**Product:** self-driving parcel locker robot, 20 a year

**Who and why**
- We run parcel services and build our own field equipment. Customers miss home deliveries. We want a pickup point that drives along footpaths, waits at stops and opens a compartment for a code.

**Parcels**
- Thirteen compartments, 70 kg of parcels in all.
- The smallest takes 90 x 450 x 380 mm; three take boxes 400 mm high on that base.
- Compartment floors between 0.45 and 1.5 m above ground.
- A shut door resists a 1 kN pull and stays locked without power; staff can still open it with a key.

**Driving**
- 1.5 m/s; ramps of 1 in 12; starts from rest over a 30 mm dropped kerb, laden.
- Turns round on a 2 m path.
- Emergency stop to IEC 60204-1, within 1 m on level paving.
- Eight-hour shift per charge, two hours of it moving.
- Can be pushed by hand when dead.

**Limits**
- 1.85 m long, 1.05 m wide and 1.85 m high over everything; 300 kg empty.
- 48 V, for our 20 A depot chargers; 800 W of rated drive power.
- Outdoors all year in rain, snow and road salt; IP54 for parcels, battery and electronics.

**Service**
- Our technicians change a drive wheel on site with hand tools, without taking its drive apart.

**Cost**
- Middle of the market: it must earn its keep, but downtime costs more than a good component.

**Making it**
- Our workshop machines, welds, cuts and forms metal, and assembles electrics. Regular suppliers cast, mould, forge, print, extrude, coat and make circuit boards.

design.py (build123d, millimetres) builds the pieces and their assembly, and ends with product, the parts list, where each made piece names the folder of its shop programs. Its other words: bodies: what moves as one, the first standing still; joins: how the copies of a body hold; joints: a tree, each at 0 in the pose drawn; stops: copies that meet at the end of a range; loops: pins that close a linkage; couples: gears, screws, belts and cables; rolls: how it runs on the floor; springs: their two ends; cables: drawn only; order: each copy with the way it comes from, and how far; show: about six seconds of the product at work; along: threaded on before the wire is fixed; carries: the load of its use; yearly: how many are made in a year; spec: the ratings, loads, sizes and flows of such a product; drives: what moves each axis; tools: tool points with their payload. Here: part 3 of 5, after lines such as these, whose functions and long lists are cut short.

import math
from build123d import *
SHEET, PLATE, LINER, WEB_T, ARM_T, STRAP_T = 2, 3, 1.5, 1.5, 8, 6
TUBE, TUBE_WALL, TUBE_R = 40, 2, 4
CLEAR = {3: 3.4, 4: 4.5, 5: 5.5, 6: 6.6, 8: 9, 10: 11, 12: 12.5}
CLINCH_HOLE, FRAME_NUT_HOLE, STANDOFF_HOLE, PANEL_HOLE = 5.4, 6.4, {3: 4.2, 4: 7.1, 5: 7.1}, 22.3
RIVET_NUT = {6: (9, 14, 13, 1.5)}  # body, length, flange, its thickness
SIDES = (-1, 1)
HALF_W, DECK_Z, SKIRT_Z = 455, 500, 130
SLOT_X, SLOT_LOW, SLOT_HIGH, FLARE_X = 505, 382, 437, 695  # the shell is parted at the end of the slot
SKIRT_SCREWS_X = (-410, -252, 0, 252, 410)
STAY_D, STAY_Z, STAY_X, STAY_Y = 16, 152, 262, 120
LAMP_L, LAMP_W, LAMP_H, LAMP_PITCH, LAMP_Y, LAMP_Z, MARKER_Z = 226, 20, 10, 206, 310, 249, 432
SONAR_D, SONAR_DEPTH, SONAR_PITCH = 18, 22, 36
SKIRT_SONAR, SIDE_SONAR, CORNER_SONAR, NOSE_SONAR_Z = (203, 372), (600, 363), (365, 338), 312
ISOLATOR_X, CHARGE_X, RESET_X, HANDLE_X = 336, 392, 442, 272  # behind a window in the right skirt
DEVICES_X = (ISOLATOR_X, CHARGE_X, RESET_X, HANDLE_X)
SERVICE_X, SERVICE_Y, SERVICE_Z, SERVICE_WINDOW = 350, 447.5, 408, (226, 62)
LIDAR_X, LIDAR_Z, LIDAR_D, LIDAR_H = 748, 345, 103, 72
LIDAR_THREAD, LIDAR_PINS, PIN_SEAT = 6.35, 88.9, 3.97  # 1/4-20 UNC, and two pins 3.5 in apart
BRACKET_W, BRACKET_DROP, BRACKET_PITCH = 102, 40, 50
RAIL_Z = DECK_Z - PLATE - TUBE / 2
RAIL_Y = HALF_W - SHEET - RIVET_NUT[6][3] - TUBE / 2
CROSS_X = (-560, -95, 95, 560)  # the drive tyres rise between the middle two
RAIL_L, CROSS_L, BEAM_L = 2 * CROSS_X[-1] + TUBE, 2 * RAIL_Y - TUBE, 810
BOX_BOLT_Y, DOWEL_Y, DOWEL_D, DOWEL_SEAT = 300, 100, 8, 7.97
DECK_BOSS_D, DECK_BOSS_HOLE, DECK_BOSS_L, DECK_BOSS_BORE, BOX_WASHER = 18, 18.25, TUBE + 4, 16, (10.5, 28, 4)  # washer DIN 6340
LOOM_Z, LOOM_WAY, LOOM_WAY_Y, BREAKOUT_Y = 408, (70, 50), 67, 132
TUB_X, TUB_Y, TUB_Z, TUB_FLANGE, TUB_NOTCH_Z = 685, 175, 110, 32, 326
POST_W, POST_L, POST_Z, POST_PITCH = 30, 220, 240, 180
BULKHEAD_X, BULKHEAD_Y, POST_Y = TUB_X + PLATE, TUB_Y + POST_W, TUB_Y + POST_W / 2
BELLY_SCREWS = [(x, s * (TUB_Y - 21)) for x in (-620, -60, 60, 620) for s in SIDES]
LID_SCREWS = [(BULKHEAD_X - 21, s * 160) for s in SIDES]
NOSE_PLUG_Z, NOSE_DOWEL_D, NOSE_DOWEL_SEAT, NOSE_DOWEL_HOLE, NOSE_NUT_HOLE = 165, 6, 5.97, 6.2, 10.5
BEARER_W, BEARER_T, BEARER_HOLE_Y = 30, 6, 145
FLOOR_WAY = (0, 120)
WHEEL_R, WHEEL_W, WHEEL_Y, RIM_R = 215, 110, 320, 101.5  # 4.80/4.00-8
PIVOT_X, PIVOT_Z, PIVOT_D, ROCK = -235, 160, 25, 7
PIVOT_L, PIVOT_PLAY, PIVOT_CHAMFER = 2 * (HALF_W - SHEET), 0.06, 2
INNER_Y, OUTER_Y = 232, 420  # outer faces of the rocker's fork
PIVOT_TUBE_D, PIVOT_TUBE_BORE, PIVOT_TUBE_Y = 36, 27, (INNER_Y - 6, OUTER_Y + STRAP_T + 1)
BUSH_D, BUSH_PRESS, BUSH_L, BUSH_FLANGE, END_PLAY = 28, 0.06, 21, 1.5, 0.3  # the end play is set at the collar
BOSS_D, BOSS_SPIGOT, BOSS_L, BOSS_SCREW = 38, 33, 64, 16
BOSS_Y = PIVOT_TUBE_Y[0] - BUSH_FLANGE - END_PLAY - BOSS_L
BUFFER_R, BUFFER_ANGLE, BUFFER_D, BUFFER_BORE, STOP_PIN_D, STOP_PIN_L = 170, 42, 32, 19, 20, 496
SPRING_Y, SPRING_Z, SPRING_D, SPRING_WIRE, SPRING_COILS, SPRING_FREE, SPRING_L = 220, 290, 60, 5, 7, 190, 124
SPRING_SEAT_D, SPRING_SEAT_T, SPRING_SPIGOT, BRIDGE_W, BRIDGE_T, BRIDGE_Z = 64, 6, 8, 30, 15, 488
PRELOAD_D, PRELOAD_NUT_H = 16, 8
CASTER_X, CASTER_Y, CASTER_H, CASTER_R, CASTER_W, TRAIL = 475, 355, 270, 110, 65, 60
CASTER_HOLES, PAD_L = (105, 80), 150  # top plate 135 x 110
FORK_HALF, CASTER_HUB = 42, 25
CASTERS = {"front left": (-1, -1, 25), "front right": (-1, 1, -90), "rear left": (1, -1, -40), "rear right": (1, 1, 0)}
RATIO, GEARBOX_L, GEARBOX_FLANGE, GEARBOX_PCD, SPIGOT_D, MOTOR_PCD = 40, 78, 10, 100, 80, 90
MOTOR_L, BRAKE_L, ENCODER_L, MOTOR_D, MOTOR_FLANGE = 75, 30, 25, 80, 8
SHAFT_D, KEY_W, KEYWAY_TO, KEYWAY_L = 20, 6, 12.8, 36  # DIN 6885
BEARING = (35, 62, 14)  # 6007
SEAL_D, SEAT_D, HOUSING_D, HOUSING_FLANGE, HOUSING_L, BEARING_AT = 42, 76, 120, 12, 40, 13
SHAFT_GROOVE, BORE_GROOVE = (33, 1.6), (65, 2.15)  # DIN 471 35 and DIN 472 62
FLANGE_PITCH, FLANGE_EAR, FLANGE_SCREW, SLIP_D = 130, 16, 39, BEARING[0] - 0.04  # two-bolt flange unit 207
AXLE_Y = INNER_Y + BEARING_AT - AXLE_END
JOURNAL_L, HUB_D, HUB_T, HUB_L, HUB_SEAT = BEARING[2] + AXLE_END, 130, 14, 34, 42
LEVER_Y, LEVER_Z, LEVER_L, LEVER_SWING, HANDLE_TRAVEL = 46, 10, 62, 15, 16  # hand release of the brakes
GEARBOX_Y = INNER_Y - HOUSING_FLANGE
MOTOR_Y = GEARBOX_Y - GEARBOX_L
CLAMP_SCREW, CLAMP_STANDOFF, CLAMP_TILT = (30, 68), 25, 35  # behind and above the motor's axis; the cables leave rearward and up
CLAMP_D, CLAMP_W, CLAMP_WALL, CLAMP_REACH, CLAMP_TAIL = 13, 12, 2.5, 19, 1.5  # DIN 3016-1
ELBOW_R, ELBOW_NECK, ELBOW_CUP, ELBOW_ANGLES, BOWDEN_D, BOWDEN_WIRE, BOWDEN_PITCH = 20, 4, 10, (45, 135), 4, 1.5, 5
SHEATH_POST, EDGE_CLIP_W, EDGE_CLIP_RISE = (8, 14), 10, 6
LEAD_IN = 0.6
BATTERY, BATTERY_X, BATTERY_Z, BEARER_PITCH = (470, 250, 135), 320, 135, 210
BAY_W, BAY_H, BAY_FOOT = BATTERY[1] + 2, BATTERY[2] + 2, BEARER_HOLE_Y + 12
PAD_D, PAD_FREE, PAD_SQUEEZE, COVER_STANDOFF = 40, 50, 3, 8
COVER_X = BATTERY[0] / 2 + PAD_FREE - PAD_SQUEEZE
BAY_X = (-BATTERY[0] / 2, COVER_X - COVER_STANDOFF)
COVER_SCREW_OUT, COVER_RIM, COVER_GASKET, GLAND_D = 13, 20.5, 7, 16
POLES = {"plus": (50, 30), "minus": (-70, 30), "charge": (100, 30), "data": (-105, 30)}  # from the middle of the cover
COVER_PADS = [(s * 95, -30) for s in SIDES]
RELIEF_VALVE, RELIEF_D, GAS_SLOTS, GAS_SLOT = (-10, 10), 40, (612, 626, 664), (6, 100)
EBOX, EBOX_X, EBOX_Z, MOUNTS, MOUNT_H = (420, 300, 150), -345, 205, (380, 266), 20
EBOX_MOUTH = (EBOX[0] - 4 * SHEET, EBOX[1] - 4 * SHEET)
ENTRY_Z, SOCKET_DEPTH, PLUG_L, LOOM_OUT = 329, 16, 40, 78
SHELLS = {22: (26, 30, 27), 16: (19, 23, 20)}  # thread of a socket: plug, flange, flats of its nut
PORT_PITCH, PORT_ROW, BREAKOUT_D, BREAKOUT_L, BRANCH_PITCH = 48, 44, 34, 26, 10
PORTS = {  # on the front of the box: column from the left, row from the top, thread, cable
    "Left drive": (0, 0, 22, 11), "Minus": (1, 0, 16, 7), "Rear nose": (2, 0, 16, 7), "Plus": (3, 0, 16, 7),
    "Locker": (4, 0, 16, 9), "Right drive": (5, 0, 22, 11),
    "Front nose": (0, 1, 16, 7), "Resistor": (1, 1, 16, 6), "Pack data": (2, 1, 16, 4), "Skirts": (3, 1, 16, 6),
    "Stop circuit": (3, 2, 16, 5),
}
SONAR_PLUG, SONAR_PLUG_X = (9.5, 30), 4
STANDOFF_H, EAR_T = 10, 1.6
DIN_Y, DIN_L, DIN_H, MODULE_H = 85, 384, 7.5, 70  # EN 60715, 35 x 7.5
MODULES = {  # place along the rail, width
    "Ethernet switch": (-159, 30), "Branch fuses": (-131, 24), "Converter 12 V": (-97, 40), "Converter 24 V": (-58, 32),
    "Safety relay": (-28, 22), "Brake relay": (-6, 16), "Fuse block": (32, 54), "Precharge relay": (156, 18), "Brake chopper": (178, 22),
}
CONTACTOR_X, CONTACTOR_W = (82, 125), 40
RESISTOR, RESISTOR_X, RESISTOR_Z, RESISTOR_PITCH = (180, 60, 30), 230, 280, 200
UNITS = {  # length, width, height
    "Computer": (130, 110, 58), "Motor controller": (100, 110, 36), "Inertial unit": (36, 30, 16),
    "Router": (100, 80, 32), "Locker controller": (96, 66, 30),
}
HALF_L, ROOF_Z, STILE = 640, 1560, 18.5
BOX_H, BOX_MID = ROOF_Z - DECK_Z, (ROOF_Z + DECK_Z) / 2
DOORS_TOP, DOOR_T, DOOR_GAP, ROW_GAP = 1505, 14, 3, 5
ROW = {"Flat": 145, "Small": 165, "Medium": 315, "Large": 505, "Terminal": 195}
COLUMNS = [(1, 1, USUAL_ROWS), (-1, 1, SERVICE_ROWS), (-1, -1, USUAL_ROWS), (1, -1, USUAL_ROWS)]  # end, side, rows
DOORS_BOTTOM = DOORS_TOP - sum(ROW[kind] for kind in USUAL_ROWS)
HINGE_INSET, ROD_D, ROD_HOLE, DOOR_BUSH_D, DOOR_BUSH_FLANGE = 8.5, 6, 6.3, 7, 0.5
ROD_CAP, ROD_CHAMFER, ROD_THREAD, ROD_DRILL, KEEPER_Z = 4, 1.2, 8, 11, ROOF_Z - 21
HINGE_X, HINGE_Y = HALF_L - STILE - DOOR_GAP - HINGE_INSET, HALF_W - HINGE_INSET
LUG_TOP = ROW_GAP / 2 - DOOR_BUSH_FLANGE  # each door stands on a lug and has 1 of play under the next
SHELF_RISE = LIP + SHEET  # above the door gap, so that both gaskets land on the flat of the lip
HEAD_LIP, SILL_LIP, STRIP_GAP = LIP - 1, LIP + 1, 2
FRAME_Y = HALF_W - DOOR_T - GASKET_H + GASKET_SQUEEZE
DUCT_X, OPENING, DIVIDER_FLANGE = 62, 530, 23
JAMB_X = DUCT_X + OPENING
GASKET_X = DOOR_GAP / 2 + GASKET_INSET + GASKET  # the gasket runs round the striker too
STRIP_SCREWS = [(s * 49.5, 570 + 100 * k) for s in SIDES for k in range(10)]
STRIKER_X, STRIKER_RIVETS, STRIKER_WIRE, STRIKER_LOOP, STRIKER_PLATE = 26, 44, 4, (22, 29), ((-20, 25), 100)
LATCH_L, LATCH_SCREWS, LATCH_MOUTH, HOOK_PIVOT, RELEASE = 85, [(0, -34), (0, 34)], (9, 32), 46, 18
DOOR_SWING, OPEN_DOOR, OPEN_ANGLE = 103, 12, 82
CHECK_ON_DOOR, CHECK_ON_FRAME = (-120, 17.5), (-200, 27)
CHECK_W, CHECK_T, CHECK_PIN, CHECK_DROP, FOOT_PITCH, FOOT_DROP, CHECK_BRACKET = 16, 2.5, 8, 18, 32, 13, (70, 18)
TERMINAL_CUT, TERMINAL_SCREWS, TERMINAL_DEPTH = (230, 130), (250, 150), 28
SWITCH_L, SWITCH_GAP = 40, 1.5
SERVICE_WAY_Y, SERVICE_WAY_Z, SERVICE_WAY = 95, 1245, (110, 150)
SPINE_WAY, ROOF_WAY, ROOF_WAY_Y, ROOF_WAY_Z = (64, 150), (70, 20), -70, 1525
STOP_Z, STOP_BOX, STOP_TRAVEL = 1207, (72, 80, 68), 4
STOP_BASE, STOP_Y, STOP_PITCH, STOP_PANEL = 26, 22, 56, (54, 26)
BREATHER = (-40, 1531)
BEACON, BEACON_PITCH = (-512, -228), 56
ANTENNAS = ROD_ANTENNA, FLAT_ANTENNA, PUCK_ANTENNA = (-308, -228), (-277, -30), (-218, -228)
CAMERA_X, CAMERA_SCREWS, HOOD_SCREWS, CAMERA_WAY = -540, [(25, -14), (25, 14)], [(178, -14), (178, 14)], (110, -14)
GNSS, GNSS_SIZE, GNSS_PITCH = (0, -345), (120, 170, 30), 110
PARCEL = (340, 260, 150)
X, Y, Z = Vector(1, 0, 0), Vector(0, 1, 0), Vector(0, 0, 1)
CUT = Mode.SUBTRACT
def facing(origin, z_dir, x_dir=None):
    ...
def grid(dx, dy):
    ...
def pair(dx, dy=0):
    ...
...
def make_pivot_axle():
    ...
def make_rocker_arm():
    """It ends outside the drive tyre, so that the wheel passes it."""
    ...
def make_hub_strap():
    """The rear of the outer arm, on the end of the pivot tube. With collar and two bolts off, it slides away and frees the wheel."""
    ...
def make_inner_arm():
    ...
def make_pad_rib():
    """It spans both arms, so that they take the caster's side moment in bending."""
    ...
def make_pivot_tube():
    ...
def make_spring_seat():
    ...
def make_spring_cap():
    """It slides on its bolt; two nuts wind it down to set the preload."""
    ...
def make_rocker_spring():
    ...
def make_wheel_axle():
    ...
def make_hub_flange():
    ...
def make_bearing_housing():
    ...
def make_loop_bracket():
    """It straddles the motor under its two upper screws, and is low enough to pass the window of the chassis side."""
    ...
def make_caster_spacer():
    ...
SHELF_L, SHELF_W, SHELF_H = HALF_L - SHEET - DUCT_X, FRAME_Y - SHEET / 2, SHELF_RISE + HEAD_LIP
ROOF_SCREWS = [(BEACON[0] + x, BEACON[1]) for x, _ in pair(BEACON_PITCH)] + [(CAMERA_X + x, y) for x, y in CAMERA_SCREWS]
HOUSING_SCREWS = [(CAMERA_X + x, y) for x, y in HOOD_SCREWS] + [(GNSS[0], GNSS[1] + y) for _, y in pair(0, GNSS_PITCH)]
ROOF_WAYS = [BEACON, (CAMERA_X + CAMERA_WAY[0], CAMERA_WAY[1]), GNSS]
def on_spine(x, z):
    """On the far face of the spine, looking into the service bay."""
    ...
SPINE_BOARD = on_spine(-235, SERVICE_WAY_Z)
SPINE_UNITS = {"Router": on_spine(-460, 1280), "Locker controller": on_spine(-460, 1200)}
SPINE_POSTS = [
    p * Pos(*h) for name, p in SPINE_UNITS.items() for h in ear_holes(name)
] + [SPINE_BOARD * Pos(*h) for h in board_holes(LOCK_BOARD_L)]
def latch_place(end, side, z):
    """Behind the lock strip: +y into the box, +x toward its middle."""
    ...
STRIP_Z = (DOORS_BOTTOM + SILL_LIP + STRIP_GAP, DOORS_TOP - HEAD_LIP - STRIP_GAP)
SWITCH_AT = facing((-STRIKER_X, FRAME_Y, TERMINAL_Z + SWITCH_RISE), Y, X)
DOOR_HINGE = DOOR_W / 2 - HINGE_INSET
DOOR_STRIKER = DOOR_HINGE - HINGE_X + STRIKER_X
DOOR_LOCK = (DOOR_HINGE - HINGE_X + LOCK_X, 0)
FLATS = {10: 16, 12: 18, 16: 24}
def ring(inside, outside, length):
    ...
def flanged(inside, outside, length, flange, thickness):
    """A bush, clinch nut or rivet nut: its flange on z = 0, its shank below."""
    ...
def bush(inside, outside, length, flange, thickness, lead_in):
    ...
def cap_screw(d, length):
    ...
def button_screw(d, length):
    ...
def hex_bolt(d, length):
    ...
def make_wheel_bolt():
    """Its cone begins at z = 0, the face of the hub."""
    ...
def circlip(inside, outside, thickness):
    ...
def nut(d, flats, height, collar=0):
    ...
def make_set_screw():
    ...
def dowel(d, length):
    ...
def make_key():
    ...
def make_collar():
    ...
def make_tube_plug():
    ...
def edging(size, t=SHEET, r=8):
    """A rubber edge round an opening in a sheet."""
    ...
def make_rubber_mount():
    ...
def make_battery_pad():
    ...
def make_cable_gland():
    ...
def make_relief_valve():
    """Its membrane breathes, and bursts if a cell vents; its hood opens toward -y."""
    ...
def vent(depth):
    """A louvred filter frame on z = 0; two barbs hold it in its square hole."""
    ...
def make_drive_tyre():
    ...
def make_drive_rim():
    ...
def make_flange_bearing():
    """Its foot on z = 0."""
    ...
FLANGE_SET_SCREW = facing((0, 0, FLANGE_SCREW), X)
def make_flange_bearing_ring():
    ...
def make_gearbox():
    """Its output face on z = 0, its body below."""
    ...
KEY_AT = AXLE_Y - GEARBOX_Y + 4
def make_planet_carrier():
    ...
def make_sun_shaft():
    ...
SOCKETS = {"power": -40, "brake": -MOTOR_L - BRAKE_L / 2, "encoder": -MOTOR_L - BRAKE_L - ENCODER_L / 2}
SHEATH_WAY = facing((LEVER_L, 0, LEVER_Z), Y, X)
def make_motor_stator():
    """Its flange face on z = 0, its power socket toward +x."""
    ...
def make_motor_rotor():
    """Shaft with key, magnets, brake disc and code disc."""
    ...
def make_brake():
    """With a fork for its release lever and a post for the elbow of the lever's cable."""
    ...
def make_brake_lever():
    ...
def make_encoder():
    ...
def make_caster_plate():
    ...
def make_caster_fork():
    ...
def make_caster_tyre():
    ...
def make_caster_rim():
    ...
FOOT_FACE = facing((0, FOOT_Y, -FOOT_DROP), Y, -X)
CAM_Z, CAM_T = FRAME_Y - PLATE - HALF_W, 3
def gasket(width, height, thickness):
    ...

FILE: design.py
def connector(thread):
    """A panel socket with its plug on it."""
    plug, flange, _ = SHELLS[thread]
    with BuildPart() as part:
        boss(thread, -SOCKET_DEPTH, 0)
        boss(flange, 0, 4)
        boss(plug, 4, PLUG_L)
        chamfer(part.edges().group_by(Axis.Z)[-1], 3)
    return part.part


def make_breakout():
    """One jacketed cable enters its barrel; the branches leave its potted head, each by a sealed hole of its own."""
    with BuildPart() as part:
        boss(22, -SOCKET_DEPTH, 0)
        boss(BREAKOUT_D, 0, BREAKOUT_L)
    return part.part


def make_sonar_plug():
    with BuildPart() as part:
        boss(SONAR_PLUG[0], -SONAR_PLUG[1], 0)
        chamfer(part.edges().group_by(Axis.Z)[0], 1.5)
    return part.part


def make_cable_clip():
    with BuildPart() as part:
        block(14, 12, (0, 17), r=2)
        bore(5, 0, 7.5)
        pierce(6, [facing((0, 0, 12), Y)])
    return part.part


CLAMP_EYE = facing((CLAMP_REACH, 0, CLAMP_D / 2 + CLAMP_WALL), Y, X)


def make_loop_clamp():
    """A rubber-lined P-clip, shut: its tail on z = 0, its screw hole at the origin."""
    with BuildPart() as part:
        block((-CLAMP_W / 2, CLAMP_REACH + 2), CLAMP_W, (0, CLAMP_TAIL), r=2)
        boss(CLAMP_D + 2 * CLAMP_WALL, -CLAMP_W / 2, CLAMP_W / 2, [CLAMP_EYE])
        pierce(CLAMP_D, [CLAMP_EYE])
        pierce(5.3, [(0, 0)])
    return part.part


def make_edge_clip():
    """It bites on the edge of a sheet at z = 0; its tie holds two sheaths across that edge."""
    with BuildPart() as part:
        block(14, EDGE_CLIP_W, (-11, EDGE_CLIP_RISE + BOWDEN_D), r=1)
        block(14, PLATE, (-11, 0), mode=CUT)
        slot(BOWDEN_D, BOWDEN_PITCH, facing((0, 0, EDGE_CLIP_RISE), Y, X))
    return part.part


def on_elbow(angle):
    """On the middle line of a Bowden elbow, so far round its bend, looking toward the sheath."""
    return Pos(ELBOW_R, 0, ELBOW_NECK) * Rot(0, angle, 0) * Pos(-ELBOW_R, 0)


def bowden_elbow(angle):
    """Its collar on z = 0, its thread below; the sheath seats in the cup at its far end."""
    with BuildPart() as part:
        boss(5, -13, 0)
        hexagon(8, 0, ELBOW_NECK)
        bore(BOWDEN_WIRE + 0.5, -13, ELBOW_NECK)
        with BuildSketch(Plane(on_elbow(0)), mode=Mode.PRIVATE) as tube:
            Circle(2.5)
            Circle((BOWDEN_WIRE + 0.5) / 2, mode=CUT)
        revolve(tube.sketch, Axis((ELBOW_R, 0, ELBOW_NECK), Y), angle)
        boss(BOWDEN_D + 2, 0, ELBOW_CUP, [on_elbow(angle)])
        bore(BOWDEN_D + 0.1, 0, ELBOW_CUP, [on_elbow(angle)])
    return part.part


def make_brake_resistor():
    length, width, height = RESISTOR
    with BuildPart() as part:
        block(length, width, (0, height), r=2)
        block(RESISTOR_PITCH + 16, width - 20, (0, SHEET), r=4)
        pierce(CLEAR[5], pair(RESISTOR_PITCH))
        with Locations((0, 0, height)), GridLocations(0, 8, 1, 6):
            Box(length, 3, 4, mode=CUT)
    return part.part


def on_pole(name, out=0):
    y, z = POLES[name]
    return facing((BATTERY[0] / 2 + out, y, BAY_H / 2 + z), X, Y)


def make_battery():
    with BuildPart() as part:
        block(BATTERY[0], BATTERY[1], (0, BATTERY[2]), r=6)
        boss(22, 0, 10, [on_pole(name) for name in POLES])
        bore(8, -4, 10, [on_pole("plus")])
        block((BATTERY[0] / 2, BATTERY[0] / 2 + 36), 120, (35, 45), r=4)  # pull handle
        block((BATTERY[0] / 2, BATTERY[0] / 2 + 28), 100, (35, 45), mode=CUT)
    return part.part


def make_main_fuse():
    with BuildPart() as part:
        boss(24, 0, 16)
        boss(8, -12, 0)
    return part.part


def make_din_rail():
    with BuildPart() as part:
        half = [(12.5, 1), (12.5, DIN_H), (17.5, DIN_H), (17.5, DIN_H - 1), (13.5, DIN_H - 1), (13.5, 0)]
        extrude(outline(half + [(-y, z) for y, z in half[::-1]], Plane.YZ), DIN_L / 2, both=True)
        pierce(CLEAR[4], [(x, 0) for x, _ in DIN_SCREWS])
    return part.part


def rail_module(width):
    """A housing that stands on the rail at z = 0 and clips under its lips."""
    half = [
        (17.6, 0), (17.6, -1.05), (17, -1.05), (17.8, -4), (19, -4), (19, 10),
        (21, 10), (21, 0), (45, 0), (45, MODULE_H - 14), (40, MODULE_H)
    ]
    with BuildPart() as part:
        extrude(outline(half + [(-y, z) for y, z in half[::-1]], Plane.YZ), width / 2, both=True)
    return part.part


def flanged_unit(name, fins=0):
    length, width, height = UNITS[name]
    with BuildPart() as part:
        block(length, width, (0, height), r=4)
        block(length + 22, width, (0, EAR_T), r=4)
        pierce(CLEAR[3], ear_holes(name))
        if fins:
            with Locations((0, -width / 4, height)), GridLocations(length / (fins + 1), 0, fins, 1):
                Box(4, width / 2, 16, mode=CUT)
    return part.part


# Where the copies stand

HERE = [Location()]
ENDS = [Rot(0, 0, 180), Location()]
FLIP = Rot(180, 0, 0)


def up(places, z):
    return [p * Pos(0, 0, z) for p in places]


def spread(places, points, z=0):
    return [p * Pos(x, y, z) for p in places for x, y in points]


def flipped(places):
    return [p * FLIP for p in places]


def across(x, z, *stations):
    """Left, then right, on a line across the robot: a station is a distance from the middle and 1 to look out or -1 to look in."""
    return [facing((x, side * y, z), Y * (side * way), Z) for side in SIDES for y, way in stations]


def on_axle(*stations):
    return across(0, WHEEL_R, *stations)


def on_pivot(*stations):
    return across(PIVOT_X, PIVOT_Z, *stations)


def arm_places(middle, t):
    return [facing((PIVOT_X, s * middle + t / 2, PIVOT_Z), -Y, X) for s in SIDES]


def on_arms(points, y, way):
    return [facing((PIVOT_X + u, s * y, PIVOT_Z + v), Y * (s * way), Z) for s in SIDES for u, v in points]


def door_place(end, side, z, angle=0):
    return in_column(end, side, HINGE_X, HINGE_Y, z) * Rot(0, 0, angle) * Pos(-DOOR_HINGE, -HINGE_INSET) * Rot(-90, 0, 0)


def check_places(end, side, top, angle):
    """Foot, arm and shoe of the check under the top edge of a door."""
    rod = in_column(end, side, HINGE_X, HINGE_Y, top - CHECK_DROP)
    foot, shoe = rod * Rot(0, 0, angle) * Pos(*CHECK_ON_DOOR), rod * Pos(*CHECK_ON_FRAME)
    return (
        facing(foot.position, Z, foot.y_axis.direction.cross(Z)), facing(foot.position, Z, shoe.position - foot.position),
        facing(shoe.position, Z, X * -side),
    )


def of_kind(kind, places):
    return [p for p, leaf in zip(places, LEAVES) if leaf[0] == kind]


LEAF_ANGLES = [OPEN_ANGLE * (n == OPEN_DOOR) for n in range(1, len(LEAVES) + 1)]
LEAF_AT = [door_place(end, side, z, angle) for (_, end, side, z), angle in zip(LEAVES, LEAF_ANGLES)]
*DOOR_AT, PANEL_AT = LEAF_AT

LINER_AT = [p * (Pos(0, 0, DOOR_T - LINER) * FLIP if end == side else Pos(0, 0, DOOR_T)) for p, (_, end, side, _) in zip(LEAF_AT, LEAVES)]
FOOT_AT, CHECK_ARM_AT, SHOE_AT = zip(*[
    check_places(end, side, z + ROW[kind] / 2, angle) for (kind, end, side, z), angle in zip(LEAVES, LEAF_ANGLES)
])
CHECK_BRACKET_AT = up(SHOE_AT, CHECK_DROP - HEAD_LIP)
UNDER_ROOF = [z + ROW[kind] / 2 == DOORS_TOP for kind, _, _, z in LEAVES]
LATCH_AT = [latch_place(end, side, z) for _, end, side, z in DOORS]
LOCK_AT = flipped(spread([PANEL_AT], [DOOR_LOCK]))
DOOR_KINDS = [kind for kind in ROW if kind != "Terminal"]
STRIKER_AT = spread(DOOR_AT, [(DOOR_STRIKER, 0)], DOOR_T)
KEEPER_AT = [facing((end * HINGE_X, side * FRAME_Y, KEEPER_Z), Y * side) for end, side, _ in COLUMNS]
CORNER_AT = [in_column(end, side, HALF_L, 0, BOX_MID) for end, side, _ in COLUMNS]
CASTER_AT = [Pos(end * CASTER_X, side * CASTER_Y, CASTER_H) for end, side, _ in CASTERS.values()]
FORK_AT = [p * Rot(0, 0, swivel) for p, (_, _, swivel) in zip(CASTER_AT, CASTERS.values())]
CASTER_WHEEL_AT = [p * facing((TRAIL, 0, CASTER_R - CASTER_H), Y, Z) for p in FORK_AT]
CASTER_BEARING_AT = [p * turn * Pos(0, 0, CASTER_HUB - 10) for p in CASTER_WHEEL_AT for turn in (Location(), FLIP)]
HOUSING_AT, FLANGE_AT = on_axle((INNER_Y, 1)), on_axle((OUTER_Y, -1))
BRAKE_AT = on_axle((MOTOR_Y + SOCKETS["brake"], 1))
CLAMP_POST_AT = [
    facing((CLAMP_SCREW[0], s * (MOTOR_Y - MOTOR_FLANGE), WHEEL_R + CLAMP_SCREW[1]), Y * -s, Z.rotate(Axis.Y, -CLAMP_TILT)) for s in SIDES
]
SHEATH_AT = [p * SHEATH_WAY for p in BRAKE_AT]
BOSS_AT = [p * Rot(0, 0, 180) for p in on_pivot((BOSS_Y, 1))]
COLLAR_AT = [p * Rot(0, 0, 180) for p in on_pivot((PIVOT_TUBE_Y[1] + BUSH_FLANGE + END_PLAY, 1))]
SONAR_AT = [e * p for e in ENDS for p in BUMPER_SONARS] + [
    on_side(side, s * SKIRT_SONAR[0], SKIRT_SONAR[1]) for side in SIDES for s in SIDES
]
LAMP_AT = [e * p for e in ENDS for p in BUMPER_LAMPS] + [on_side(side, 0, MARKER_Z) for side in SIDES]
LIDAR_AT = [e * Pos(LIDAR_X, 0, LIDAR_Z) for e in ENDS]
SKIRT_SCREW_AT = [on_side(side, x, RAIL_Z) for side in SIDES for x in SKIRT_SCREWS_X]
SKIRT_STAY_AT = [on_side(side, STAY_X, STAY_Z) for side in SIDES]
BUMPER_STAY_AT = [e * on_bow(s * STAY_Y, STAY_Z) * Rot(0, 0, 90 - 90 * s) for e in ENDS for s in SIDES]
DEVICE_AT = [facing((x, SERVICE_Y, SERVICE_Z), Y, X) for x in DEVICES_X]
SPRING_AT = spread(HERE, pair(0, 2 * SPRING_Y), SPRING_Z)
BREAKOUT_AT = [*BREAKOUTS, facing((*FLOOR_WAY, DECK_Z + SHEET), Z, Y)]
NOSE_PLUG_AT = [e * NOSE_PLUG for e in ENDS]
CLIP_AT = [e * p for e in ENDS for p in CLIPS]
BATTERY_AT = Pos(BATTERY_X, 0, BATTERY_Z)
COVER_AT = [BATTERY_AT * facing((COVER_X, 0, BAY_H / 2), X, Y)]
EBOX_AT = Pos(EBOX_X, 0, EBOX_Z)
MOUNT_AT = spread([EBOX_AT], grid(*MOUNTS))
EBOX_LID_AT = up([EBOX_AT], EBOX[2] + COVER_STANDOFF)
BRACKET_SCREW_AT = [e * facing((BULKHEAD_X + PLATE, s * BRACKET_PITCH / 2, LIDAR_Z - BRACKET_DROP), X) for e in ENDS for s in SIDES]
RAIL_AT = EBOX_AT * Pos(0, DIN_Y, SHEET)
POST_AT = [EBOX_AT * p for p in EBOX_POSTS] + SPINE_POSTS
STRIP_SCREW_AT = [facing((x, side * FRAME_Y, z), Y * side) for end, side, _ in COLUMNS for x, z in STRIP_SCREWS if x * end > 0]
ROOF_AT = [Pos(0, 0, ROOF_Z)]
STOP_AT = [facing((end * HALF_L, 0, STOP_Z), X * end, Y) for end in SIDES]

AT = {
    "Left chassis side": HERE,
    "Right chassis side": HERE,
    "Bulkhead post": [facing((x, y, POST_Z), X * x, Y) for y, x in grid(2 * POST_Y, 2 * TUB_X)],
    "Bulkhead": ENDS,
    "Bulkhead screw": up(flipped([e * p for e in ENDS for p in BULKHEAD_SCREWS]), PLATE + ARM_T),
    "Bulkhead nut": [e * p for e in ENDS for p in BULKHEAD_SCREWS],
    "Nose dowel": up([e * p for e in ENDS for p in NOSE_DOWELS], -ARM_T),
    "Side rail": across(0, RAIL_Z, (RAIL_Y, 1)),
    "Cross member": [Pos(x, 0, RAIL_Z) for x in CROSS_X],
    "Caster beam": [Pos(CASTER_X, 0, CASTER_H + ARM_T + TUBE / 2)],
    "Diaphragm": HERE,
    "Pivot tie": [Pos(PIVOT_X, 0, PIVOT_Z)],
    "Gusset": [facing((CASTER_X, 0, 0), X * s, Y * s) for s in SIDES],
    "Slot wall": ENDS,
    "Service bracket": [Pos(SERVICE_X, SERVICE_Y, SERVICE_Z)],
    "Loom edging": up(LOOM_WAYS, -WEB_T / 2),
    "Breakout": BREAKOUT_AT,
    "Breakout nut": flipped(up(BREAKOUTS, -WEB_T) + up(BREAKOUT_AT[-1:], -SHEET)),
    "Caster pad": CASTER_AT,
    "Bearer": spread([BATTERY_AT], pair(BEARER_PITCH), -SHEET),
    "Mount bearer": spread([EBOX_AT], pair(MOUNTS[0]), -MOUNT_H),
    "Skirt stay": up(SKIRT_STAY_AT, -SHEET),
    "Bumper stay": up(BUMPER_STAY_AT, -SHEET),
    "Pivot boss": BOSS_AT,
    "Stop pin": [facing((BUFFER[0], 0, BUFFER[1]), Y, Z)],
    "Rocker buffer": across(*BUFFER, (INNER_Y - 6, 1)),
    "Skirt rivet nut": up(SKIRT_SCREW_AT, -SHEET - RIVET_NUT[6][3]),
    "Deck boss": spread(HERE, BOX_BOLTS, DECK_Z - PLATE),
    "Tube plug": across(CASTER_X, CASTER_H + ARM_T + TUBE / 2, (BEAM_L / 2, 1)) + [
        facing((x, y, RAIL_Z), X * x, Y) for y in (-RAIL_Y, RAIL_Y) for x, _ in pair(RAIL_L)
    ],
    "Dowel": spread(HERE, DOWELS, RAIL_Z - TUBE / 2),
    "Pivot axle": [facing((PIVOT_X, -PIVOT_L / 2, PIVOT_Z), Y, Z)],
    "Collar": COLLAR_AT,
    "Set screw": [p * facing(((PIVOT_D - PIVOT_PLAY) / 2 + 8, 0, 0), X) for p in up(BOSS_AT, BOSS_L - BOSS_SCREW) + up(COLLAR_AT, 8)],
    "Rocker arm": arm_places(OUTER_Y - ARM_T / 2, ARM_T),
    "Inner arm": arm_places(INNER_Y + ARM_T / 2, ARM_T),
    "Hub strap": arm_places(OUTER_Y + STRAP_T / 2, STRAP_T),
    "Strap bolt": on_arms(STRAP_BOLTS, OUTER_Y + STRAP_T, 1),
    "Strap nut": on_arms(STRAP_BOLTS, OUTER_Y - ARM_T, -1),
    "Pad rib": [facing((-CASTER_X, s * (OUTER_Y - ARM_T), CASTER_H + ARM_T), X * -s, Y * -s) for s in SIDES],
    "Spring seat": up(SPRING_AT, -SPRING_SEAT_T),
    "Rocker spring": SPRING_AT,
    "Spring cap": flipped(up(SPRING_AT, SPRING_L + SPRING_SEAT_T)),
    "Spring bridge": [p * Rot(0, 0, 90) for p in up(SPRING_AT, BRIDGE_Z - SPRING_Z)],
    "Preload bolt": up(SPRING_AT, BRIDGE_Z - SPRING_Z),
    "Preload nut": [p * Pos(0, 0, SPRING_L + SPRING_SEAT_T + k * PRELOAD_NUT_H) for p in SPRING_AT for k in (0, 1)],
    "Pivot tube": on_pivot((PIVOT_TUBE_Y[0], 1)),
    "Pivot bush": on_pivot((PIVOT_TUBE_Y[0], -1), (PIVOT_TUBE_Y[1], 1)),
    "Bearing housing": up(HOUSING_AT, -HOUSING_FLANGE),
    "Hub bearing outer": up(HOUSING_AT, BEARING_AT),
    "Hub bearing inner": up(HOUSING_AT, BEARING_AT),
    "Lip seal": up(HOUSING_AT, HOUSING_L - 7.6),
    "Shaft circlip": up(HOUSING_AT, BEARING_AT - 1.55),
    "Bore circlip": up(HOUSING_AT, BEARING_AT + BEARING[2] + 0.05),
    "Flange bearing": FLANGE_AT,
    "Flange bearing ring": FLANGE_AT,
    "Ring screw": up([p * FLANGE_SET_SCREW for p in FLANGE_AT], SLIP_D / 2 + 8),
    "Flange bolt": on_arms(FLANGE_BOLTS, OUTER_Y + STRAP_T, 1),
    "Flange nut": on_arms(FLANGE_BOLTS, OUTER_Y - FLANGE_EAR, -1),
    "Wheel axle": on_axle((AXLE_Y, 1)),
    "Hub flange": on_axle((WHEEL_Y - HUB_T, 1)),
    "Drive rim": on_axle((WHEEL_Y, 1)),
    "Drive tyre": on_axle((WHEEL_Y, 1)),
    "Wheel bolt": spread(on_axle((WHEEL_Y, 1)), WHEEL_BOLTS),
    "Key": spread(on_axle((GEARBOX_Y + KEY_AT, 1)), [(SHAFT_D / 2 - 0.5, 0)]),
    "Gearbox": on_axle((GEARBOX_Y, 1)),
    "Planet carrier": on_axle((GEARBOX_Y, 1)),
    "Sun shaft": on_axle((GEARBOX_Y, 1)),
    "Gearbox screw": spread(on_axle((GEARBOX_Y - GEARBOX_FLANGE, -1)), bolt_circle(GEARBOX_PCD)),
    "Motor stator": on_axle((MOTOR_Y, 1)),
    "Motor rotor": on_axle((MOTOR_Y, 1)),
    "Brake": BRAKE_AT,
    "Brake lever": spread(BRAKE_AT, [(0, LEVER_Y)], LEVER_Z),
    "Encoder": on_axle((MOTOR_Y + SOCKETS["encoder"], 1)),
    "Motor screw": [p * Pos(x, y, SHEET * (x > 0)) for p in on_axle((MOTOR_Y - MOTOR_FLANGE, -1)) for x, y in bolt_circle(MOTOR_PCD, 45)],
    "Loop bracket": [facing((0, s * (MOTOR_Y - MOTOR_FLANGE - SHEET / 2) + SHEET / 2, WHEEL_R), -Y, X) for s in SIDES],
    "Loop standoff": CLAMP_POST_AT,
    "Loop clamp": up(CLAMP_POST_AT, CLAMP_STANDOFF),
    "Loop screw": up(CLAMP_POST_AT, CLAMP_STANDOFF + CLAMP_TAIL),
    "Left Bowden elbow": flipped(up(SHEATH_AT[:1], SHEATH_POST[0])),
    "Right Bowden elbow": flipped(up(SHEATH_AT[1:], SHEATH_POST[0])),
    "Elbow nut": up(SHEATH_AT, SHEATH_POST[1]),
    "Edge clip": [Pos(HANDLE_X, TUB_Y - PLATE / 2, TUB_NOTCH_Z)],
    "Caster plate": CASTER_AT,
    "Caster fork": FORK_AT,
    "Caster rim": CASTER_WHEEL_AT,
    "Caster tyre": CASTER_WHEEL_AT,
    "Caster bearing outer": CASTER_BEARING_AT,
    "Caster bearing inner": CASTER_BEARING_AT,
    "Caster spacer": up(CASTER_WHEEL_AT, 10 - CASTER_HUB),
    "Caster axle": up(CASTER_WHEEL_AT, FORK_HALF),
    "Caster axle nut": up(flipped(CASTER_WHEEL_AT), FORK_HALF),
    "Caster bolt": spread(CASTER_AT, grid(*CASTER_HOLES), ARM_T),
    "Caster nut": flipped(spread(CASTER_AT, grid(*CASTER_HOLES), -4)),
    "Battery": [BATTERY_AT],
    "Main fuse": [BATTERY_AT * on_pole("plus", 10)],
    "Battery tray": [BATTERY_AT],
    "Battery hood": [BATTERY_AT],
    "Battery end": [BATTERY_AT * facing((BAY_X[0], 0, BAY_H / 2), -X, Y)],
    "Battery frame": up(COVER_AT, -COVER_STANDOFF),
    "Tray screw": spread([BATTERY_AT], BAY_SCREWS, SHEET),
    "Cover standoff": spread(COVER_AT, COVER_SCREWS, -COVER_STANDOFF),
    "Battery cover": COVER_AT,
    "Cover gasket": flipped(COVER_AT),
    "Cover screw": spread(COVER_AT, COVER_SCREWS, PLATE),
    "Battery pad": flipped(spread(COVER_AT, COVER_PADS)),
    "Pad screw": spread(COVER_AT, COVER_PADS, PLATE),
    "Cable gland": spread(COVER_AT, POLES.values(), PLATE),
    "Gland nut": flipped(spread(COVER_AT, POLES.values())),
    "Relief valve": spread(COVER_AT, [RELIEF_VALVE], PLATE),
    "Valve nut": flipped(spread(COVER_AT, [RELIEF_VALVE])),
    "Rubber mount": flipped(MOUNT_AT),
    "Mount nut": up(MOUNT_AT, SHEET),
    "Mount screw": up(flipped(MOUNT_AT), MOUNT_H + BEARER_T),
    "Filter fan": [EBOX_AT * VENTS[0]],
    "Outlet filter": [EBOX_AT * VENTS[1]],
    "Electronics box": [EBOX_AT],
    "Electronics front": [EBOX_AT],
    "Electronics back": [EBOX_AT],
    "Electronics rim": up([EBOX_AT], EBOX[2]),
    "Lid standoff": spread([EBOX_AT], EBOX_SCREWS, EBOX[2]),
    "Electronics lid": EBOX_LID_AT,
    "Lid gasket": flipped(EBOX_LID_AT),
    "Electronics lid screw": spread(EBOX_LID_AT, EBOX_SCREWS, SHEET),
    **{f"{name} connector": [EBOX_AT * p] for name, p in PORT_AT.items()},
    "Drive socket nut": up(flipped([EBOX_AT * p for p in SHELL_PORTS[22]]), SHEET),
    "Socket nut": up(flipped([EBOX_AT * p for p in SHELL_PORTS[16]]), SHEET),
    "Brake resistor": [RESISTOR_AT],
    "Resistor screw": spread([RESISTOR_AT], pair(RESISTOR_PITCH), SHEET),
    "Resistor nut": flipped(spread([RESISTOR_AT], pair(RESISTOR_PITCH), -PLATE)),
    "DIN rail": [RAIL_AT],
    "Rail screw": spread([EBOX_AT], DIN_SCREWS, SHEET + 1),
    "Rail nut": flipped(spread([EBOX_AT], DIN_SCREWS)),
    **{name: [RAIL_AT * Pos(x, 0, DIN_H)] for name, (x, _) in MODULES.items()},
    "Contactor": [RAIL_AT * Pos(x, 0, DIN_H) for x in CONTACTOR_X],
    **{name: up([EBOX_AT * p], STANDOFF_H) for name, p in EBOX_UNITS.items()},
    **{name: up([p], STANDOFF_H) for name, p in SPINE_UNITS.items()},
    "Lamp board": up([EBOX_AT * EBOX_BOARD], STANDOFF_H),
    "Lock board": up([SPINE_BOARD], STANDOFF_H),
    "Standoff": POST_AT,
    "Standoff screw": up(POST_AT, STANDOFF_H + EAR_T),
    "Belly pan": [Pos(0, 0, TUB_Z - SHEET)],
    "Belly screw": flipped(spread(HERE, BELLY_SCREWS, TUB_Z - SHEET)),
    "Belly nut": spread(HERE, BELLY_SCREWS, TUB_Z + PLATE),
    "Bumper": ENDS,
    "Bumper lid": ENDS,
    "Bumper screw": BUMPER_STAY_AT,
    "Bumper lid screw": spread(ENDS, LID_SCREWS, SLOT_LOW),
    "Bumper lid nut": flipped(spread(ENDS, LID_SCREWS, SLOT_LOW - SHEET - PLATE)),
    "Clip screw": CLIP_AT,
    "Cable clip": up(flipped(CLIP_AT), SHEET),
    "Nose connector": NOSE_PLUG_AT,
    "Nose connector nut": up(flipped(NOSE_PLUG_AT), PLATE),
    "Lidar bracket": [e * Pos(BULKHEAD_X, 0, LIDAR_Z) for e in ENDS],
    "Bracket screw": BRACKET_SCREW_AT,
    "Bracket nut": up(flipped(BRACKET_SCREW_AT), 2 * PLATE),
    "Lidar pin": spread(LIDAR_AT, pair(0, LIDAR_PINS), -PLATE),
    "Lidar": LIDAR_AT,
    "Lidar window": up(LIDAR_AT, 19),
    "Lidar screw": up(flipped(LIDAR_AT), PLATE),
    "Deck": [Pos(0, 0, DECK_Z - PLATE)],
    "Fascia": ENDS,
    "Left skirt": HERE,
    "Right skirt": HERE,
    "Skirt screw": SKIRT_SCREW_AT + SKIRT_STAY_AT,
    "Axle screw": on_pivot((HALF_W, 1)),
    "Sonar": [p * Pos(0, 0, -0.7 * (abs(p.position.Y) < 1)) for p in SONAR_AT],
    "Sonar plug": spread(SONAR_AT[11::2], [(SONAR_PLUG_X, 0)], -SONAR_DEPTH),
    "Sonar screw": spread(SONAR_AT, pair(SONAR_PITCH)),
    "Head lamp": LAMP_AT[:2],
    "Tail lamp": LAMP_AT[2:4],
    "Side lamp": LAMP_AT[4:],
    "Lamp screw": spread(LAMP_AT, pair(LAMP_PITCH), 5),
    "Lamp nut": flipped(spread(LAMP_AT, pair(LAMP_PITCH), -SHEET)),
    "Isolator": DEVICE_AT[:1],
    "Charge socket": DEVICE_AT[1:2],
    "Reset button": DEVICE_AT[2:3],
    "Handle guide": DEVICE_AT[3:],
    "Release handle": DEVICE_AT[3:],
    "Panel nut": up(flipped(DEVICE_AT), SHEET),
    "Floor": [Pos(0, 0, DECK_Z)],
    "Roof": ROOF_AT,
    "Spine": HERE,
    "End wall": CORNER_AT[2:],
    "Stop wall": CORNER_AT[1:2],
    "Rear stop wall": CORNER_AT[:1],
    "Conduit": [facing((HALF_L - SHEET, STOP_Y, STOP_Z), -X)],
    "Jamb": CORNER_AT[::2],
    "Service jamb": CORNER_AT[1:2],
    "Rear left jamb": CORNER_AT[3:],
    "Sill": up(ENDS, DECK_Z),
    "Right divider": HERE,
    "Service divider": HERE,
    "Roof cable divider": HERE,
    "Left divider": HERE,
    **{
        name: [
            facing((end * (DUCT_X + SHELF_L / 2), side * (FRAME_Y - SHELF_W / 2), z + SHELF_RISE), -Z, X * -side)
            for end, side, z in SHELVES if end * side == -hand
        ]
        for name, hand in (("Right hand shelf", 1), ("Left hand shelf", -1))
    },
    "Hinge lug": [in_column(end, side, HINGE_X, HINGE_Y, z + LUG_TOP - PLATE * (end == side)) for end, side, z in SHELVES],
    "Hinge rod": [Pos(end * HINGE_X, side * HINGE_Y, DECK_Z + SHEET) for end, side, _ in COLUMNS],
    "Rod cap": spread(ROOF_AT, HINGES),
    "Rod keeper": up(flipped(KEEPER_AT), SHEET),
    "Keeper nut": KEEPER_AT,
    "Breather": [on_side(-1, *BREATHER)],
    "Release pull": PULL_AT,
    "Spine edging": up([on_spine(0, SERVICE_WAY_Z)], SHEET / 2),
    "Service edging": [facing((SHEET / 2 - DUCT_X, SERVICE_WAY_Y, SERVICE_WAY_Z), -X, Y)],
    "Roof edging": [facing((SHEET / 2 - DUCT_X, ROOF_WAY_Y, ROOF_WAY_Z), -X, Y)],
    "Left lock strip": HERE,
    "Right lock strip": HERE,
    "Strip screw": STRIP_SCREW_AT,
    "Strip nut": up(flipped(STRIP_SCREW_AT), PLATE + SHEET),
    "Strip seal": [facing((0, side * (FRAME_Y - PLATE / 2), z), Z * way, X) for side in SIDES for way, z in zip(SIDES, STRIP_Z)],
    "Latch": LATCH_AT,
    "Latch hook": [p * Pos(0, HOOK_PIVOT) * Rot(0, 0, RELEASE * (n == OPEN_DOOR)) for n, p in enumerate(LATCH_AT, 1)],
    "Latch screw": [p * facing((x, -PLATE, z), -Y) for p in LATCH_AT for x, z in LATCH_SCREWS],
    **{f"{kind} door": of_kind(kind, LEAF_AT) for kind in DOOR_KINDS},
    **{f"{kind} liner": of_kind(kind, LINER_AT) for kind in ROW},
    **{f"{kind} gasket": spread(of_kind(kind, LEAF_AT), [(DOOR_HINGE - HINGE_X + (GASKET_X + JAMB_X) / 2, 0)], DOOR_T) for kind in ROW},
    "Door bush": [
        p * facing((DOOR_HINGE, s * (ROW[leaf[0]] - ROW_GAP) / 2, HINGE_INSET), Y * s) for p, leaf in zip(LEAF_AT, LEAVES) for s in SIDES
    ],
    "Check foot": FOOT_AT,
    "Check arm": CHECK_ARM_AT,
    "Check shoe": SHOE_AT,
    "Check plate": up([p * FOOT_FACE for p in FOOT_AT], -LINER),
    "Foot screw": spread([p * FOOT_FACE for p in FOOT_AT], pair(FOOT_PITCH), SHEET),
    "Foot nut": flipped(spread([p * FOOT_FACE for p in FOOT_AT], pair(FOOT_PITCH), -LINER - PLATE)),
    "Check screw": up(flipped(SHOE_AT), CHECK_T + SHEET),
    "Check nut": up(CHECK_BRACKET_AT, SHEET),
    "Shelf bracket": [p for p, top in zip(CHECK_BRACKET_AT, UNDER_ROOF) if not top],
    "Roof bracket": [p for p, top in zip(CHECK_BRACKET_AT, UNDER_ROOF) if top],
    "Striker": STRIKER_AT,
    "Striker plate": up(STRIKER_AT, -LINER),
    "Striker rivet": spread(STRIKER_AT, pair(0, STRIKER_RIVETS), SHEET),
    "Terminal panel": [PANEL_AT],
    "Terminal": flipped([PANEL_AT]),
    "Display": flipped([PANEL_AT]),
    "Terminal screw": spread([PANEL_AT], grid(*TERMINAL_SCREWS), SHEET),
    "Panel lock": LOCK_AT,
    "Lock plug": LOCK_AT,
    "Lock nut": up(flipped(LOCK_AT), SHEET),
    "Lock cam": up(LOCK_AT, CAM_Z),
    "Cam screw": flipped(up(LOCK_AT, CAM_Z - CAM_T)),
    "Door switch": up([SWITCH_AT], HALF_W - DOOR_T - FRAME_Y - SWITCH_GAP),
    "Switch nut": [SWITCH_AT, *up(flipped([SWITCH_AT]), PLATE)],
    "Box washer": spread(HERE, BOX_BOLTS, DECK_Z + SHEET),
    "Box bolt": spread(HERE, BOX_BOLTS, DECK_Z + SHEET + BOX_WASHER[2]),
    "Stop base": STOP_AT,
    "Stop box": STOP_AT,
    "Stop button": up(STOP_AT, STOP_BOX[2]),
    "Stop box screw": flipped(spread(spread(STOP_AT, [(STOP_Y, 0)]), pair(0, STOP_PITCH), -SHEET)),
    "Beacon base": spread(ROOF_AT, [BEACON]),
    "Beacon lens": spread(ROOF_AT, [BEACON], 54),
    "Camera": spread(ROOF_AT, [(CAMERA_X, 0)]),
    "Roof grommet": spread(ROOF_AT, ROOF_WAYS[1:], -SHEET / 2),
    "Camera hood": spread(ROOF_AT, [(CAMERA_X, 0)]),
    "Rod antenna": spread(ROOF_AT, [ROD_ANTENNA]),
    "Flat antenna": spread(ROOF_AT, [FLAT_ANTENNA]),
    "Puck antenna": spread(ROOF_AT, [PUCK_ANTENNA]),
    "Antenna housing": spread(ROOF_AT, [GNSS]),
    "Satellite antenna": spread(ROOF_AT, [GNSS], GNSS_SIZE[2]),
    "Antenna nut": flipped(spread(ROOF_AT, ANTENNAS, -SHEET) + spread(ROOF_AT, [GNSS], GNSS_SIZE[2] - 4)),
    "Roof screw": flipped(spread(ROOF_AT, ROOF_SCREWS, -SHEET)),
    "Housing screw": flipped(spread(ROOF_AT, HOUSING_SCREWS, -SHEET)),
    "Parcel": [Pos(DUCT_X + 25 + PARCEL[0] / 2, 8 + PARCEL[1] / 2 - FRAME_Y, DOORS_BOTTOM + ROW["Large"] + SHELF_RISE)],
}


def placed(name, part):
    return [place * part for place in AT[name]]


if __name__ == "__main__":
    assembly = Compound(children=[
        *placed("Left chassis side", make_left_chassis_side()),  # Left chassis side
        *placed("Right chassis side", make_right_chassis_side()),  # Right chassis side
        *placed("Bulkhead post", make_bulkhead_post()),  # Bulkhead post
        *placed("Bulkhead", make_bulkhead()),  # Bulkhead
        *placed("Bulkhead screw", cap_screw(8, 20)),  # Bulkhead screw
        *placed("Bulkhead nut", flanged(8, NOSE_NUT_HOLE, 2.2, 12.7, 5.5)),  # Bulkhead nut
        *placed("Nose dowel", dowel(NOSE_DOWEL_D, 16)),  # Nose dowel
        *placed("Side rail", make_side_rail()),  # Side rail
        *placed("Cross member", make_cross_member()),  # Cross member

        *placed("Caster beam", make_caster_beam()),  # Caster beam
        *placed("Diaphragm", make_diaphragm()),  # Diaphragm
        *placed("Pivot tie", make_pivot_tie()),  # Pivot tie
        *placed("Gusset", make_gusset()),  # Gusset
        *placed("Slot wall", make_slot_wall()),  # Slot wall
        *placed("Service bracket", make_service_bracket()),  # Service bracket
        *placed("Loom edging", edging(LOOM_WAY, WEB_T)),  # Loom edging
        *placed("Breakout", make_breakout()),  # Breakout
        *placed("Breakout nut", nut(22, 27, 5)),  # Breakout nut
        *placed("Caster pad", make_caster_pad()),  # Caster pad
        *placed("Bearer", make_bearer()),  # Bearer
        *placed("Mount bearer", make_mount_bearer()),  # Mount bearer
        *placed("Skirt stay", make_skirt_stay()),  # Skirt stay
        *placed("Bumper stay", make_bumper_stay()),  # Bumper stay
        *placed("Pivot boss", make_pivot_boss()),  # Pivot boss
        *placed("Stop pin", make_stop_pin()),  # Stop pin
        *placed("Rocker buffer", ring(BUFFER_BORE, BUFFER_D, 20)),  # Rocker buffer
        *placed("Skirt rivet nut", flanged(6, *RIVET_NUT[6])),  # Skirt rivet nut
        *placed("Deck boss", make_deck_boss()),  # Deck boss
        *placed("Tube plug", make_tube_plug()),  # Tube plug
        *placed("Dowel", dowel(DOWEL_D, 50)),  # Dowel
        *placed("Pivot axle", make_pivot_axle()),  # Pivot axle
        *placed("Collar", make_collar()),  # Collar
        *placed("Set screw", make_set_screw()),  # Set screw
        *placed("Rocker arm", make_rocker_arm()),  # Rocker arm
        *placed("Inner arm", make_inner_arm()),  # Inner arm
        *placed("Hub strap", make_hub_strap()),  # Hub strap
        *placed("Strap bolt", hex_bolt(10, 30)),  # Strap bolt
        *placed("Strap nut", nut(10, FLATS[10], 8.4, 3)),  # Strap nut
        *placed("Pad rib", make_pad_rib()),  # Pad rib
        *placed("Spring seat", make_spring_seat()),  # Spring seat
        *placed("Rocker spring", make_rocker_spring()),  # Rocker spring
        *placed("Spring cap", make_spring_cap()),  # Spring cap
        *placed("Spring bridge", make_spring_bridge()),  # Spring bridge
        *placed("Preload bolt", hex_bolt(PRELOAD_D, 90)),  # Preload bolt
        *placed("Preload nut", nut(PRELOAD_D, FLATS[PRELOAD_D], PRELOAD_NUT_H)),  # Preload nut
        *placed("Pivot tube", make_pivot_tube()),  # Pivot tube
        *placed("Pivot bush", bush(PIVOT_D + 0.04, BUSH_D + BUSH_PRESS, BUSH_L - BUSH_FLANGE, 35, BUSH_FLANGE, LEAD_IN)),  # Pivot bush
        *placed("Bearing housing", make_bearing_housing()),  # Bearing housing
        *placed("Hub bearing outer", ring(44.1, BEARING[1], BEARING[2])),  # Hub bearing outer
        *placed("Hub bearing inner", ring(BEARING[0], 44, BEARING[2])),  # Hub bearing inner
        *placed("Lip seal", ring(SEAL_D, BEARING[1] + 0.2, 7)),  # Lip seal
        *placed("Shaft circlip", circlip(SHAFT_GROOVE[0], 41, 1.5)),  # Shaft circlip
        *placed("Bore circlip", circlip(54, BORE_GROOVE[0], 2)),  # Bore circlip
        *placed("Flange bearing", make_flange_bearing()),  # Flange bearing
        *placed("Flange bearing ring", make_flange_bearing_ring()),  # Flange bearing ring
        *placed("Ring screw", make_set_screw()),  # Ring screw
        *placed("Flange bolt", hex_bolt(12, 40)),  # Flange bolt
        *placed("Flange nut", nut(12, FLATS[12], 10.8, 3.6)),  # Flange nut
        *placed("Wheel axle", make_wheel_axle()),  # Wheel axle
        *placed("Hub flange", make_hub_flange()),  # Hub flange
        *placed("Drive rim", make_drive_rim()),  # Drive rim
        *placed("Drive tyre", make_drive_tyre()),  # Drive tyre
        *placed("Wheel bolt", make_wheel_bolt()),  # Wheel bolt
        *placed("Key", make_key()),  # Key
        *placed("Gearbox", make_gearbox()),  # Gearbox
        *placed("Planet carrier", make_planet_carrier()),  # Planet carrier
        *placed("Sun shaft", make_sun_shaft()),  # Sun shaft
        *placed("Gearbox screw", cap_screw(8, 30)),  # Gearbox screw
        *placed("Motor stator", make_motor_stator()),  # Motor stator
        *placed("Motor rotor", make_motor_rotor()),  # Motor rotor
        *placed("Brake", make_brake()),  # Brake
        *placed("Brake lever", make_brake_lever()),  # Brake lever
        *placed("Encoder", make_encoder()),  # Encoder
        *placed("Motor screw", cap_screw(5, 16)),  # Motor screw
        *placed("Loop bracket", make_loop_bracket()),  # Loop bracket
        *placed("Loop standoff", ring(5, STANDOFF_HOLE[5], CLAMP_STANDOFF)),  # Loop standoff
        *placed("Loop clamp", make_loop_clamp()),  # Loop clamp
        *placed("Loop screw", button_screw(5, 10)),  # Loop screw
        *placed("Left Bowden elbow", bowden_elbow(ELBOW_ANGLES[0])),  # Left Bowden elbow
        *placed("Right Bowden elbow", bowden_elbow(ELBOW_ANGLES[1])),  # Right Bowden elbow
        *placed("Elbow nut", nut(5, 8, 4.7)),  # Elbow nut
        *placed("Edge clip", make_edge_clip()),  # Edge clip
        *placed("Caster plate", make_caster_plate()),  # Caster plate
        *placed("Caster fork", make_caster_fork()),  # Caster fork
        *placed("Caster rim", make_caster_rim()),  # Caster rim
        *placed("Caster tyre", make_caster_tyre()),  # Caster tyre
        *placed("Caster bearing outer", ring(18.5, 32, 10)),  # Caster bearing outer
        *placed("Caster bearing inner", ring(12, 18.4, 10)),  # Caster bearing inner
        *placed("Caster spacer", make_caster_spacer()),  # Caster spacer
        *placed("Caster axle", hex_bolt(12, 100)),  # Caster axle
        *placed("Caster axle nut", nut(12, FLATS[12], 10.8, 3.6)),  # Caster axle nut
        *placed("Caster bolt", hex_bolt(10, 25)),  # Caster bolt
        *placed("Caster nut", nut(10, FLATS[10], 8.4, 3)),  # Caster nut
        *placed("Battery", make_battery()),  # Battery
        *placed("Main fuse", make_main_fuse()),  # Main fuse
        *placed("Battery tray", make_battery_tray()),  # Battery tray
        *placed("Battery hood", make_battery_hood()),  # Battery hood
        *placed("Battery end", make_battery_end()),  # Battery end
        *placed("Battery frame", make_battery_frame()),  # Battery frame
        *placed("Tray screw", cap_screw(6, 12)),  # Tray screw
        *placed("Cover standoff", ring(5, STANDOFF_HOLE[5], COVER_STANDOFF)),  # Cover standoff
        *placed("Battery cover", make_battery_cover()),  # Battery cover
        *placed("Cover gasket", gasket(BAY_W, BAY_H, COVER_GASKET)),  # Cover gasket
        *placed("Cover screw", button_screw(5, 10)),  # Cover screw
        *placed("Battery pad", make_battery_pad()),  # Battery pad
        *placed("Pad screw", cap_screw(8, 12)),  # Pad screw
        *placed("Cable gland", make_cable_gland()),  # Cable gland
        *placed("Gland nut", nut(GLAND_D, 20, 4)),  # Gland nut
        *placed("Relief valve", make_relief_valve()),  # Relief valve
        *placed("Valve nut", nut(RELIEF_D, 46, 5)),  # Valve nut
        *placed("Rubber mount", make_rubber_mount()),  # Rubber mount
        *placed("Mount nut", nut(6, 10, 5.2, 1.8)),  # Mount nut
        *placed("Mount screw", cap_screw(6, 12)),  # Mount screw
        *placed("Filter fan", vent(24)),  # Filter fan
        *placed("Outlet filter", vent(12)),  # Outlet filter
        *placed("Electronics box", make_electronics_box()),  # Electronics box
        *placed("Electronics front", make_electronics_front()),  # Electronics front
        *placed("Electronics back", make_electronics_back()),  # Electronics back
        *placed("Electronics rim", make_electronics_rim()),  # Electronics rim
        *placed("Lid standoff", ring(5, STANDOFF_HOLE[5], COVER_STANDOFF)),  # Lid standoff
        *placed("Electronics lid", make_electronics_lid()),  # Electronics lid
        *placed("Lid gasket", gasket(*EBOX_MOUTH, COVER_GASKET)),  # Lid gasket
        *placed("Electronics lid screw", button_screw(5, 10)),  # Electronics lid screw
        *placed("Left drive connector", connector(PORTS["Left drive"][2])),  # Left drive connector
        *placed("Minus connector", connector(PORTS["Minus"][2])),  # Minus connector
        *placed("Rear nose connector", connector(PORTS["Rear nose"][2])),  # Rear nose connector
        *placed("Plus connector", connector(PORTS["Plus"][2])),  # Plus connector
        *placed("Locker connector", connector(PORTS["Locker"][2])),  # Locker connector
        *placed("Right drive connector", connector(PORTS["Right drive"][2])),  # Right drive connector
        *placed("Front nose connector", connector(PORTS["Front nose"][2])),  # Front nose connector
        *placed("Resistor connector", connector(PORTS["Resistor"][2])),  # Resistor connector
        *placed("Pack data connector", connector(PORTS["Pack data"][2])),  # Pack data connector
        *placed("Skirts connector", connector(PORTS["Skirts"][2])),  # Skirts connector
        *placed("Stop circuit connector", connector(PORTS["Stop circuit"][2])),  # Stop circuit connector
        *placed("Drive socket nut", nut(22, SHELLS[22][2], 5)),  # Drive socket nut
        *placed("Socket nut", nut(16, SHELLS[16][2], 5)),  # Socket nut
        *placed("Brake resistor", make_brake_resistor()),  # Brake resistor
        *placed("Resistor screw", button_screw(5, 10)),  # Resistor screw
        *placed("Resistor nut", flanged(5, FRAME_NUT_HOLE, 0.9, 8.7, 2)),  # Resistor nut
        *placed("DIN rail", make_din_rail()),  # DIN rail
        *placed("Rail screw", button_screw(4, 8)),  # Rail screw
        *placed("Rail nut", flanged(4, CLINCH_HOLE, 0.9, 7.9, 2)),  # Rail nut
        *placed("Ethernet switch", rail_module(MODULES["Ethernet switch"][1])),  # Ethernet switch
        *placed("Branch fuses", rail_module(MODULES["Branch fuses"][1])),  # Branch fuses
        *placed("Converter 12 V", rail_module(MODULES["Converter 12 V"][1])),  # Converter 12 V
        *placed("Converter 24 V", rail_module(MODULES["Converter 24 V"][1])),  # Converter 24 V
        *placed("Safety relay", rail_module(MODULES["Safety relay"][1])),  # Safety relay
        *placed("Brake relay", rail_module(MODULES["Brake relay"][1])),  # Brake relay
        *placed("Fuse block", rail_module(MODULES["Fuse block"][1])),  # Fuse block
        *placed("Precharge relay", rail_module(MODULES["Precharge relay"][1])),  # Precharge relay
        *placed("Brake chopper", rail_module(MODULES["Brake chopper"][1])),  # Brake chopper
        *placed("Contactor", rail_module(CONTACTOR_W)),  # Contactor
        *placed("Computer", flanged_unit("Computer", fins=12)),  # Computer
        *placed("Motor controller", flanged_unit("Motor controller", fins=9)),  # Motor controller
        *placed("Inertial unit", flanged_unit("Inertial unit")),  # Inertial unit
        *placed("Router", flanged_unit("Router")),  # Router
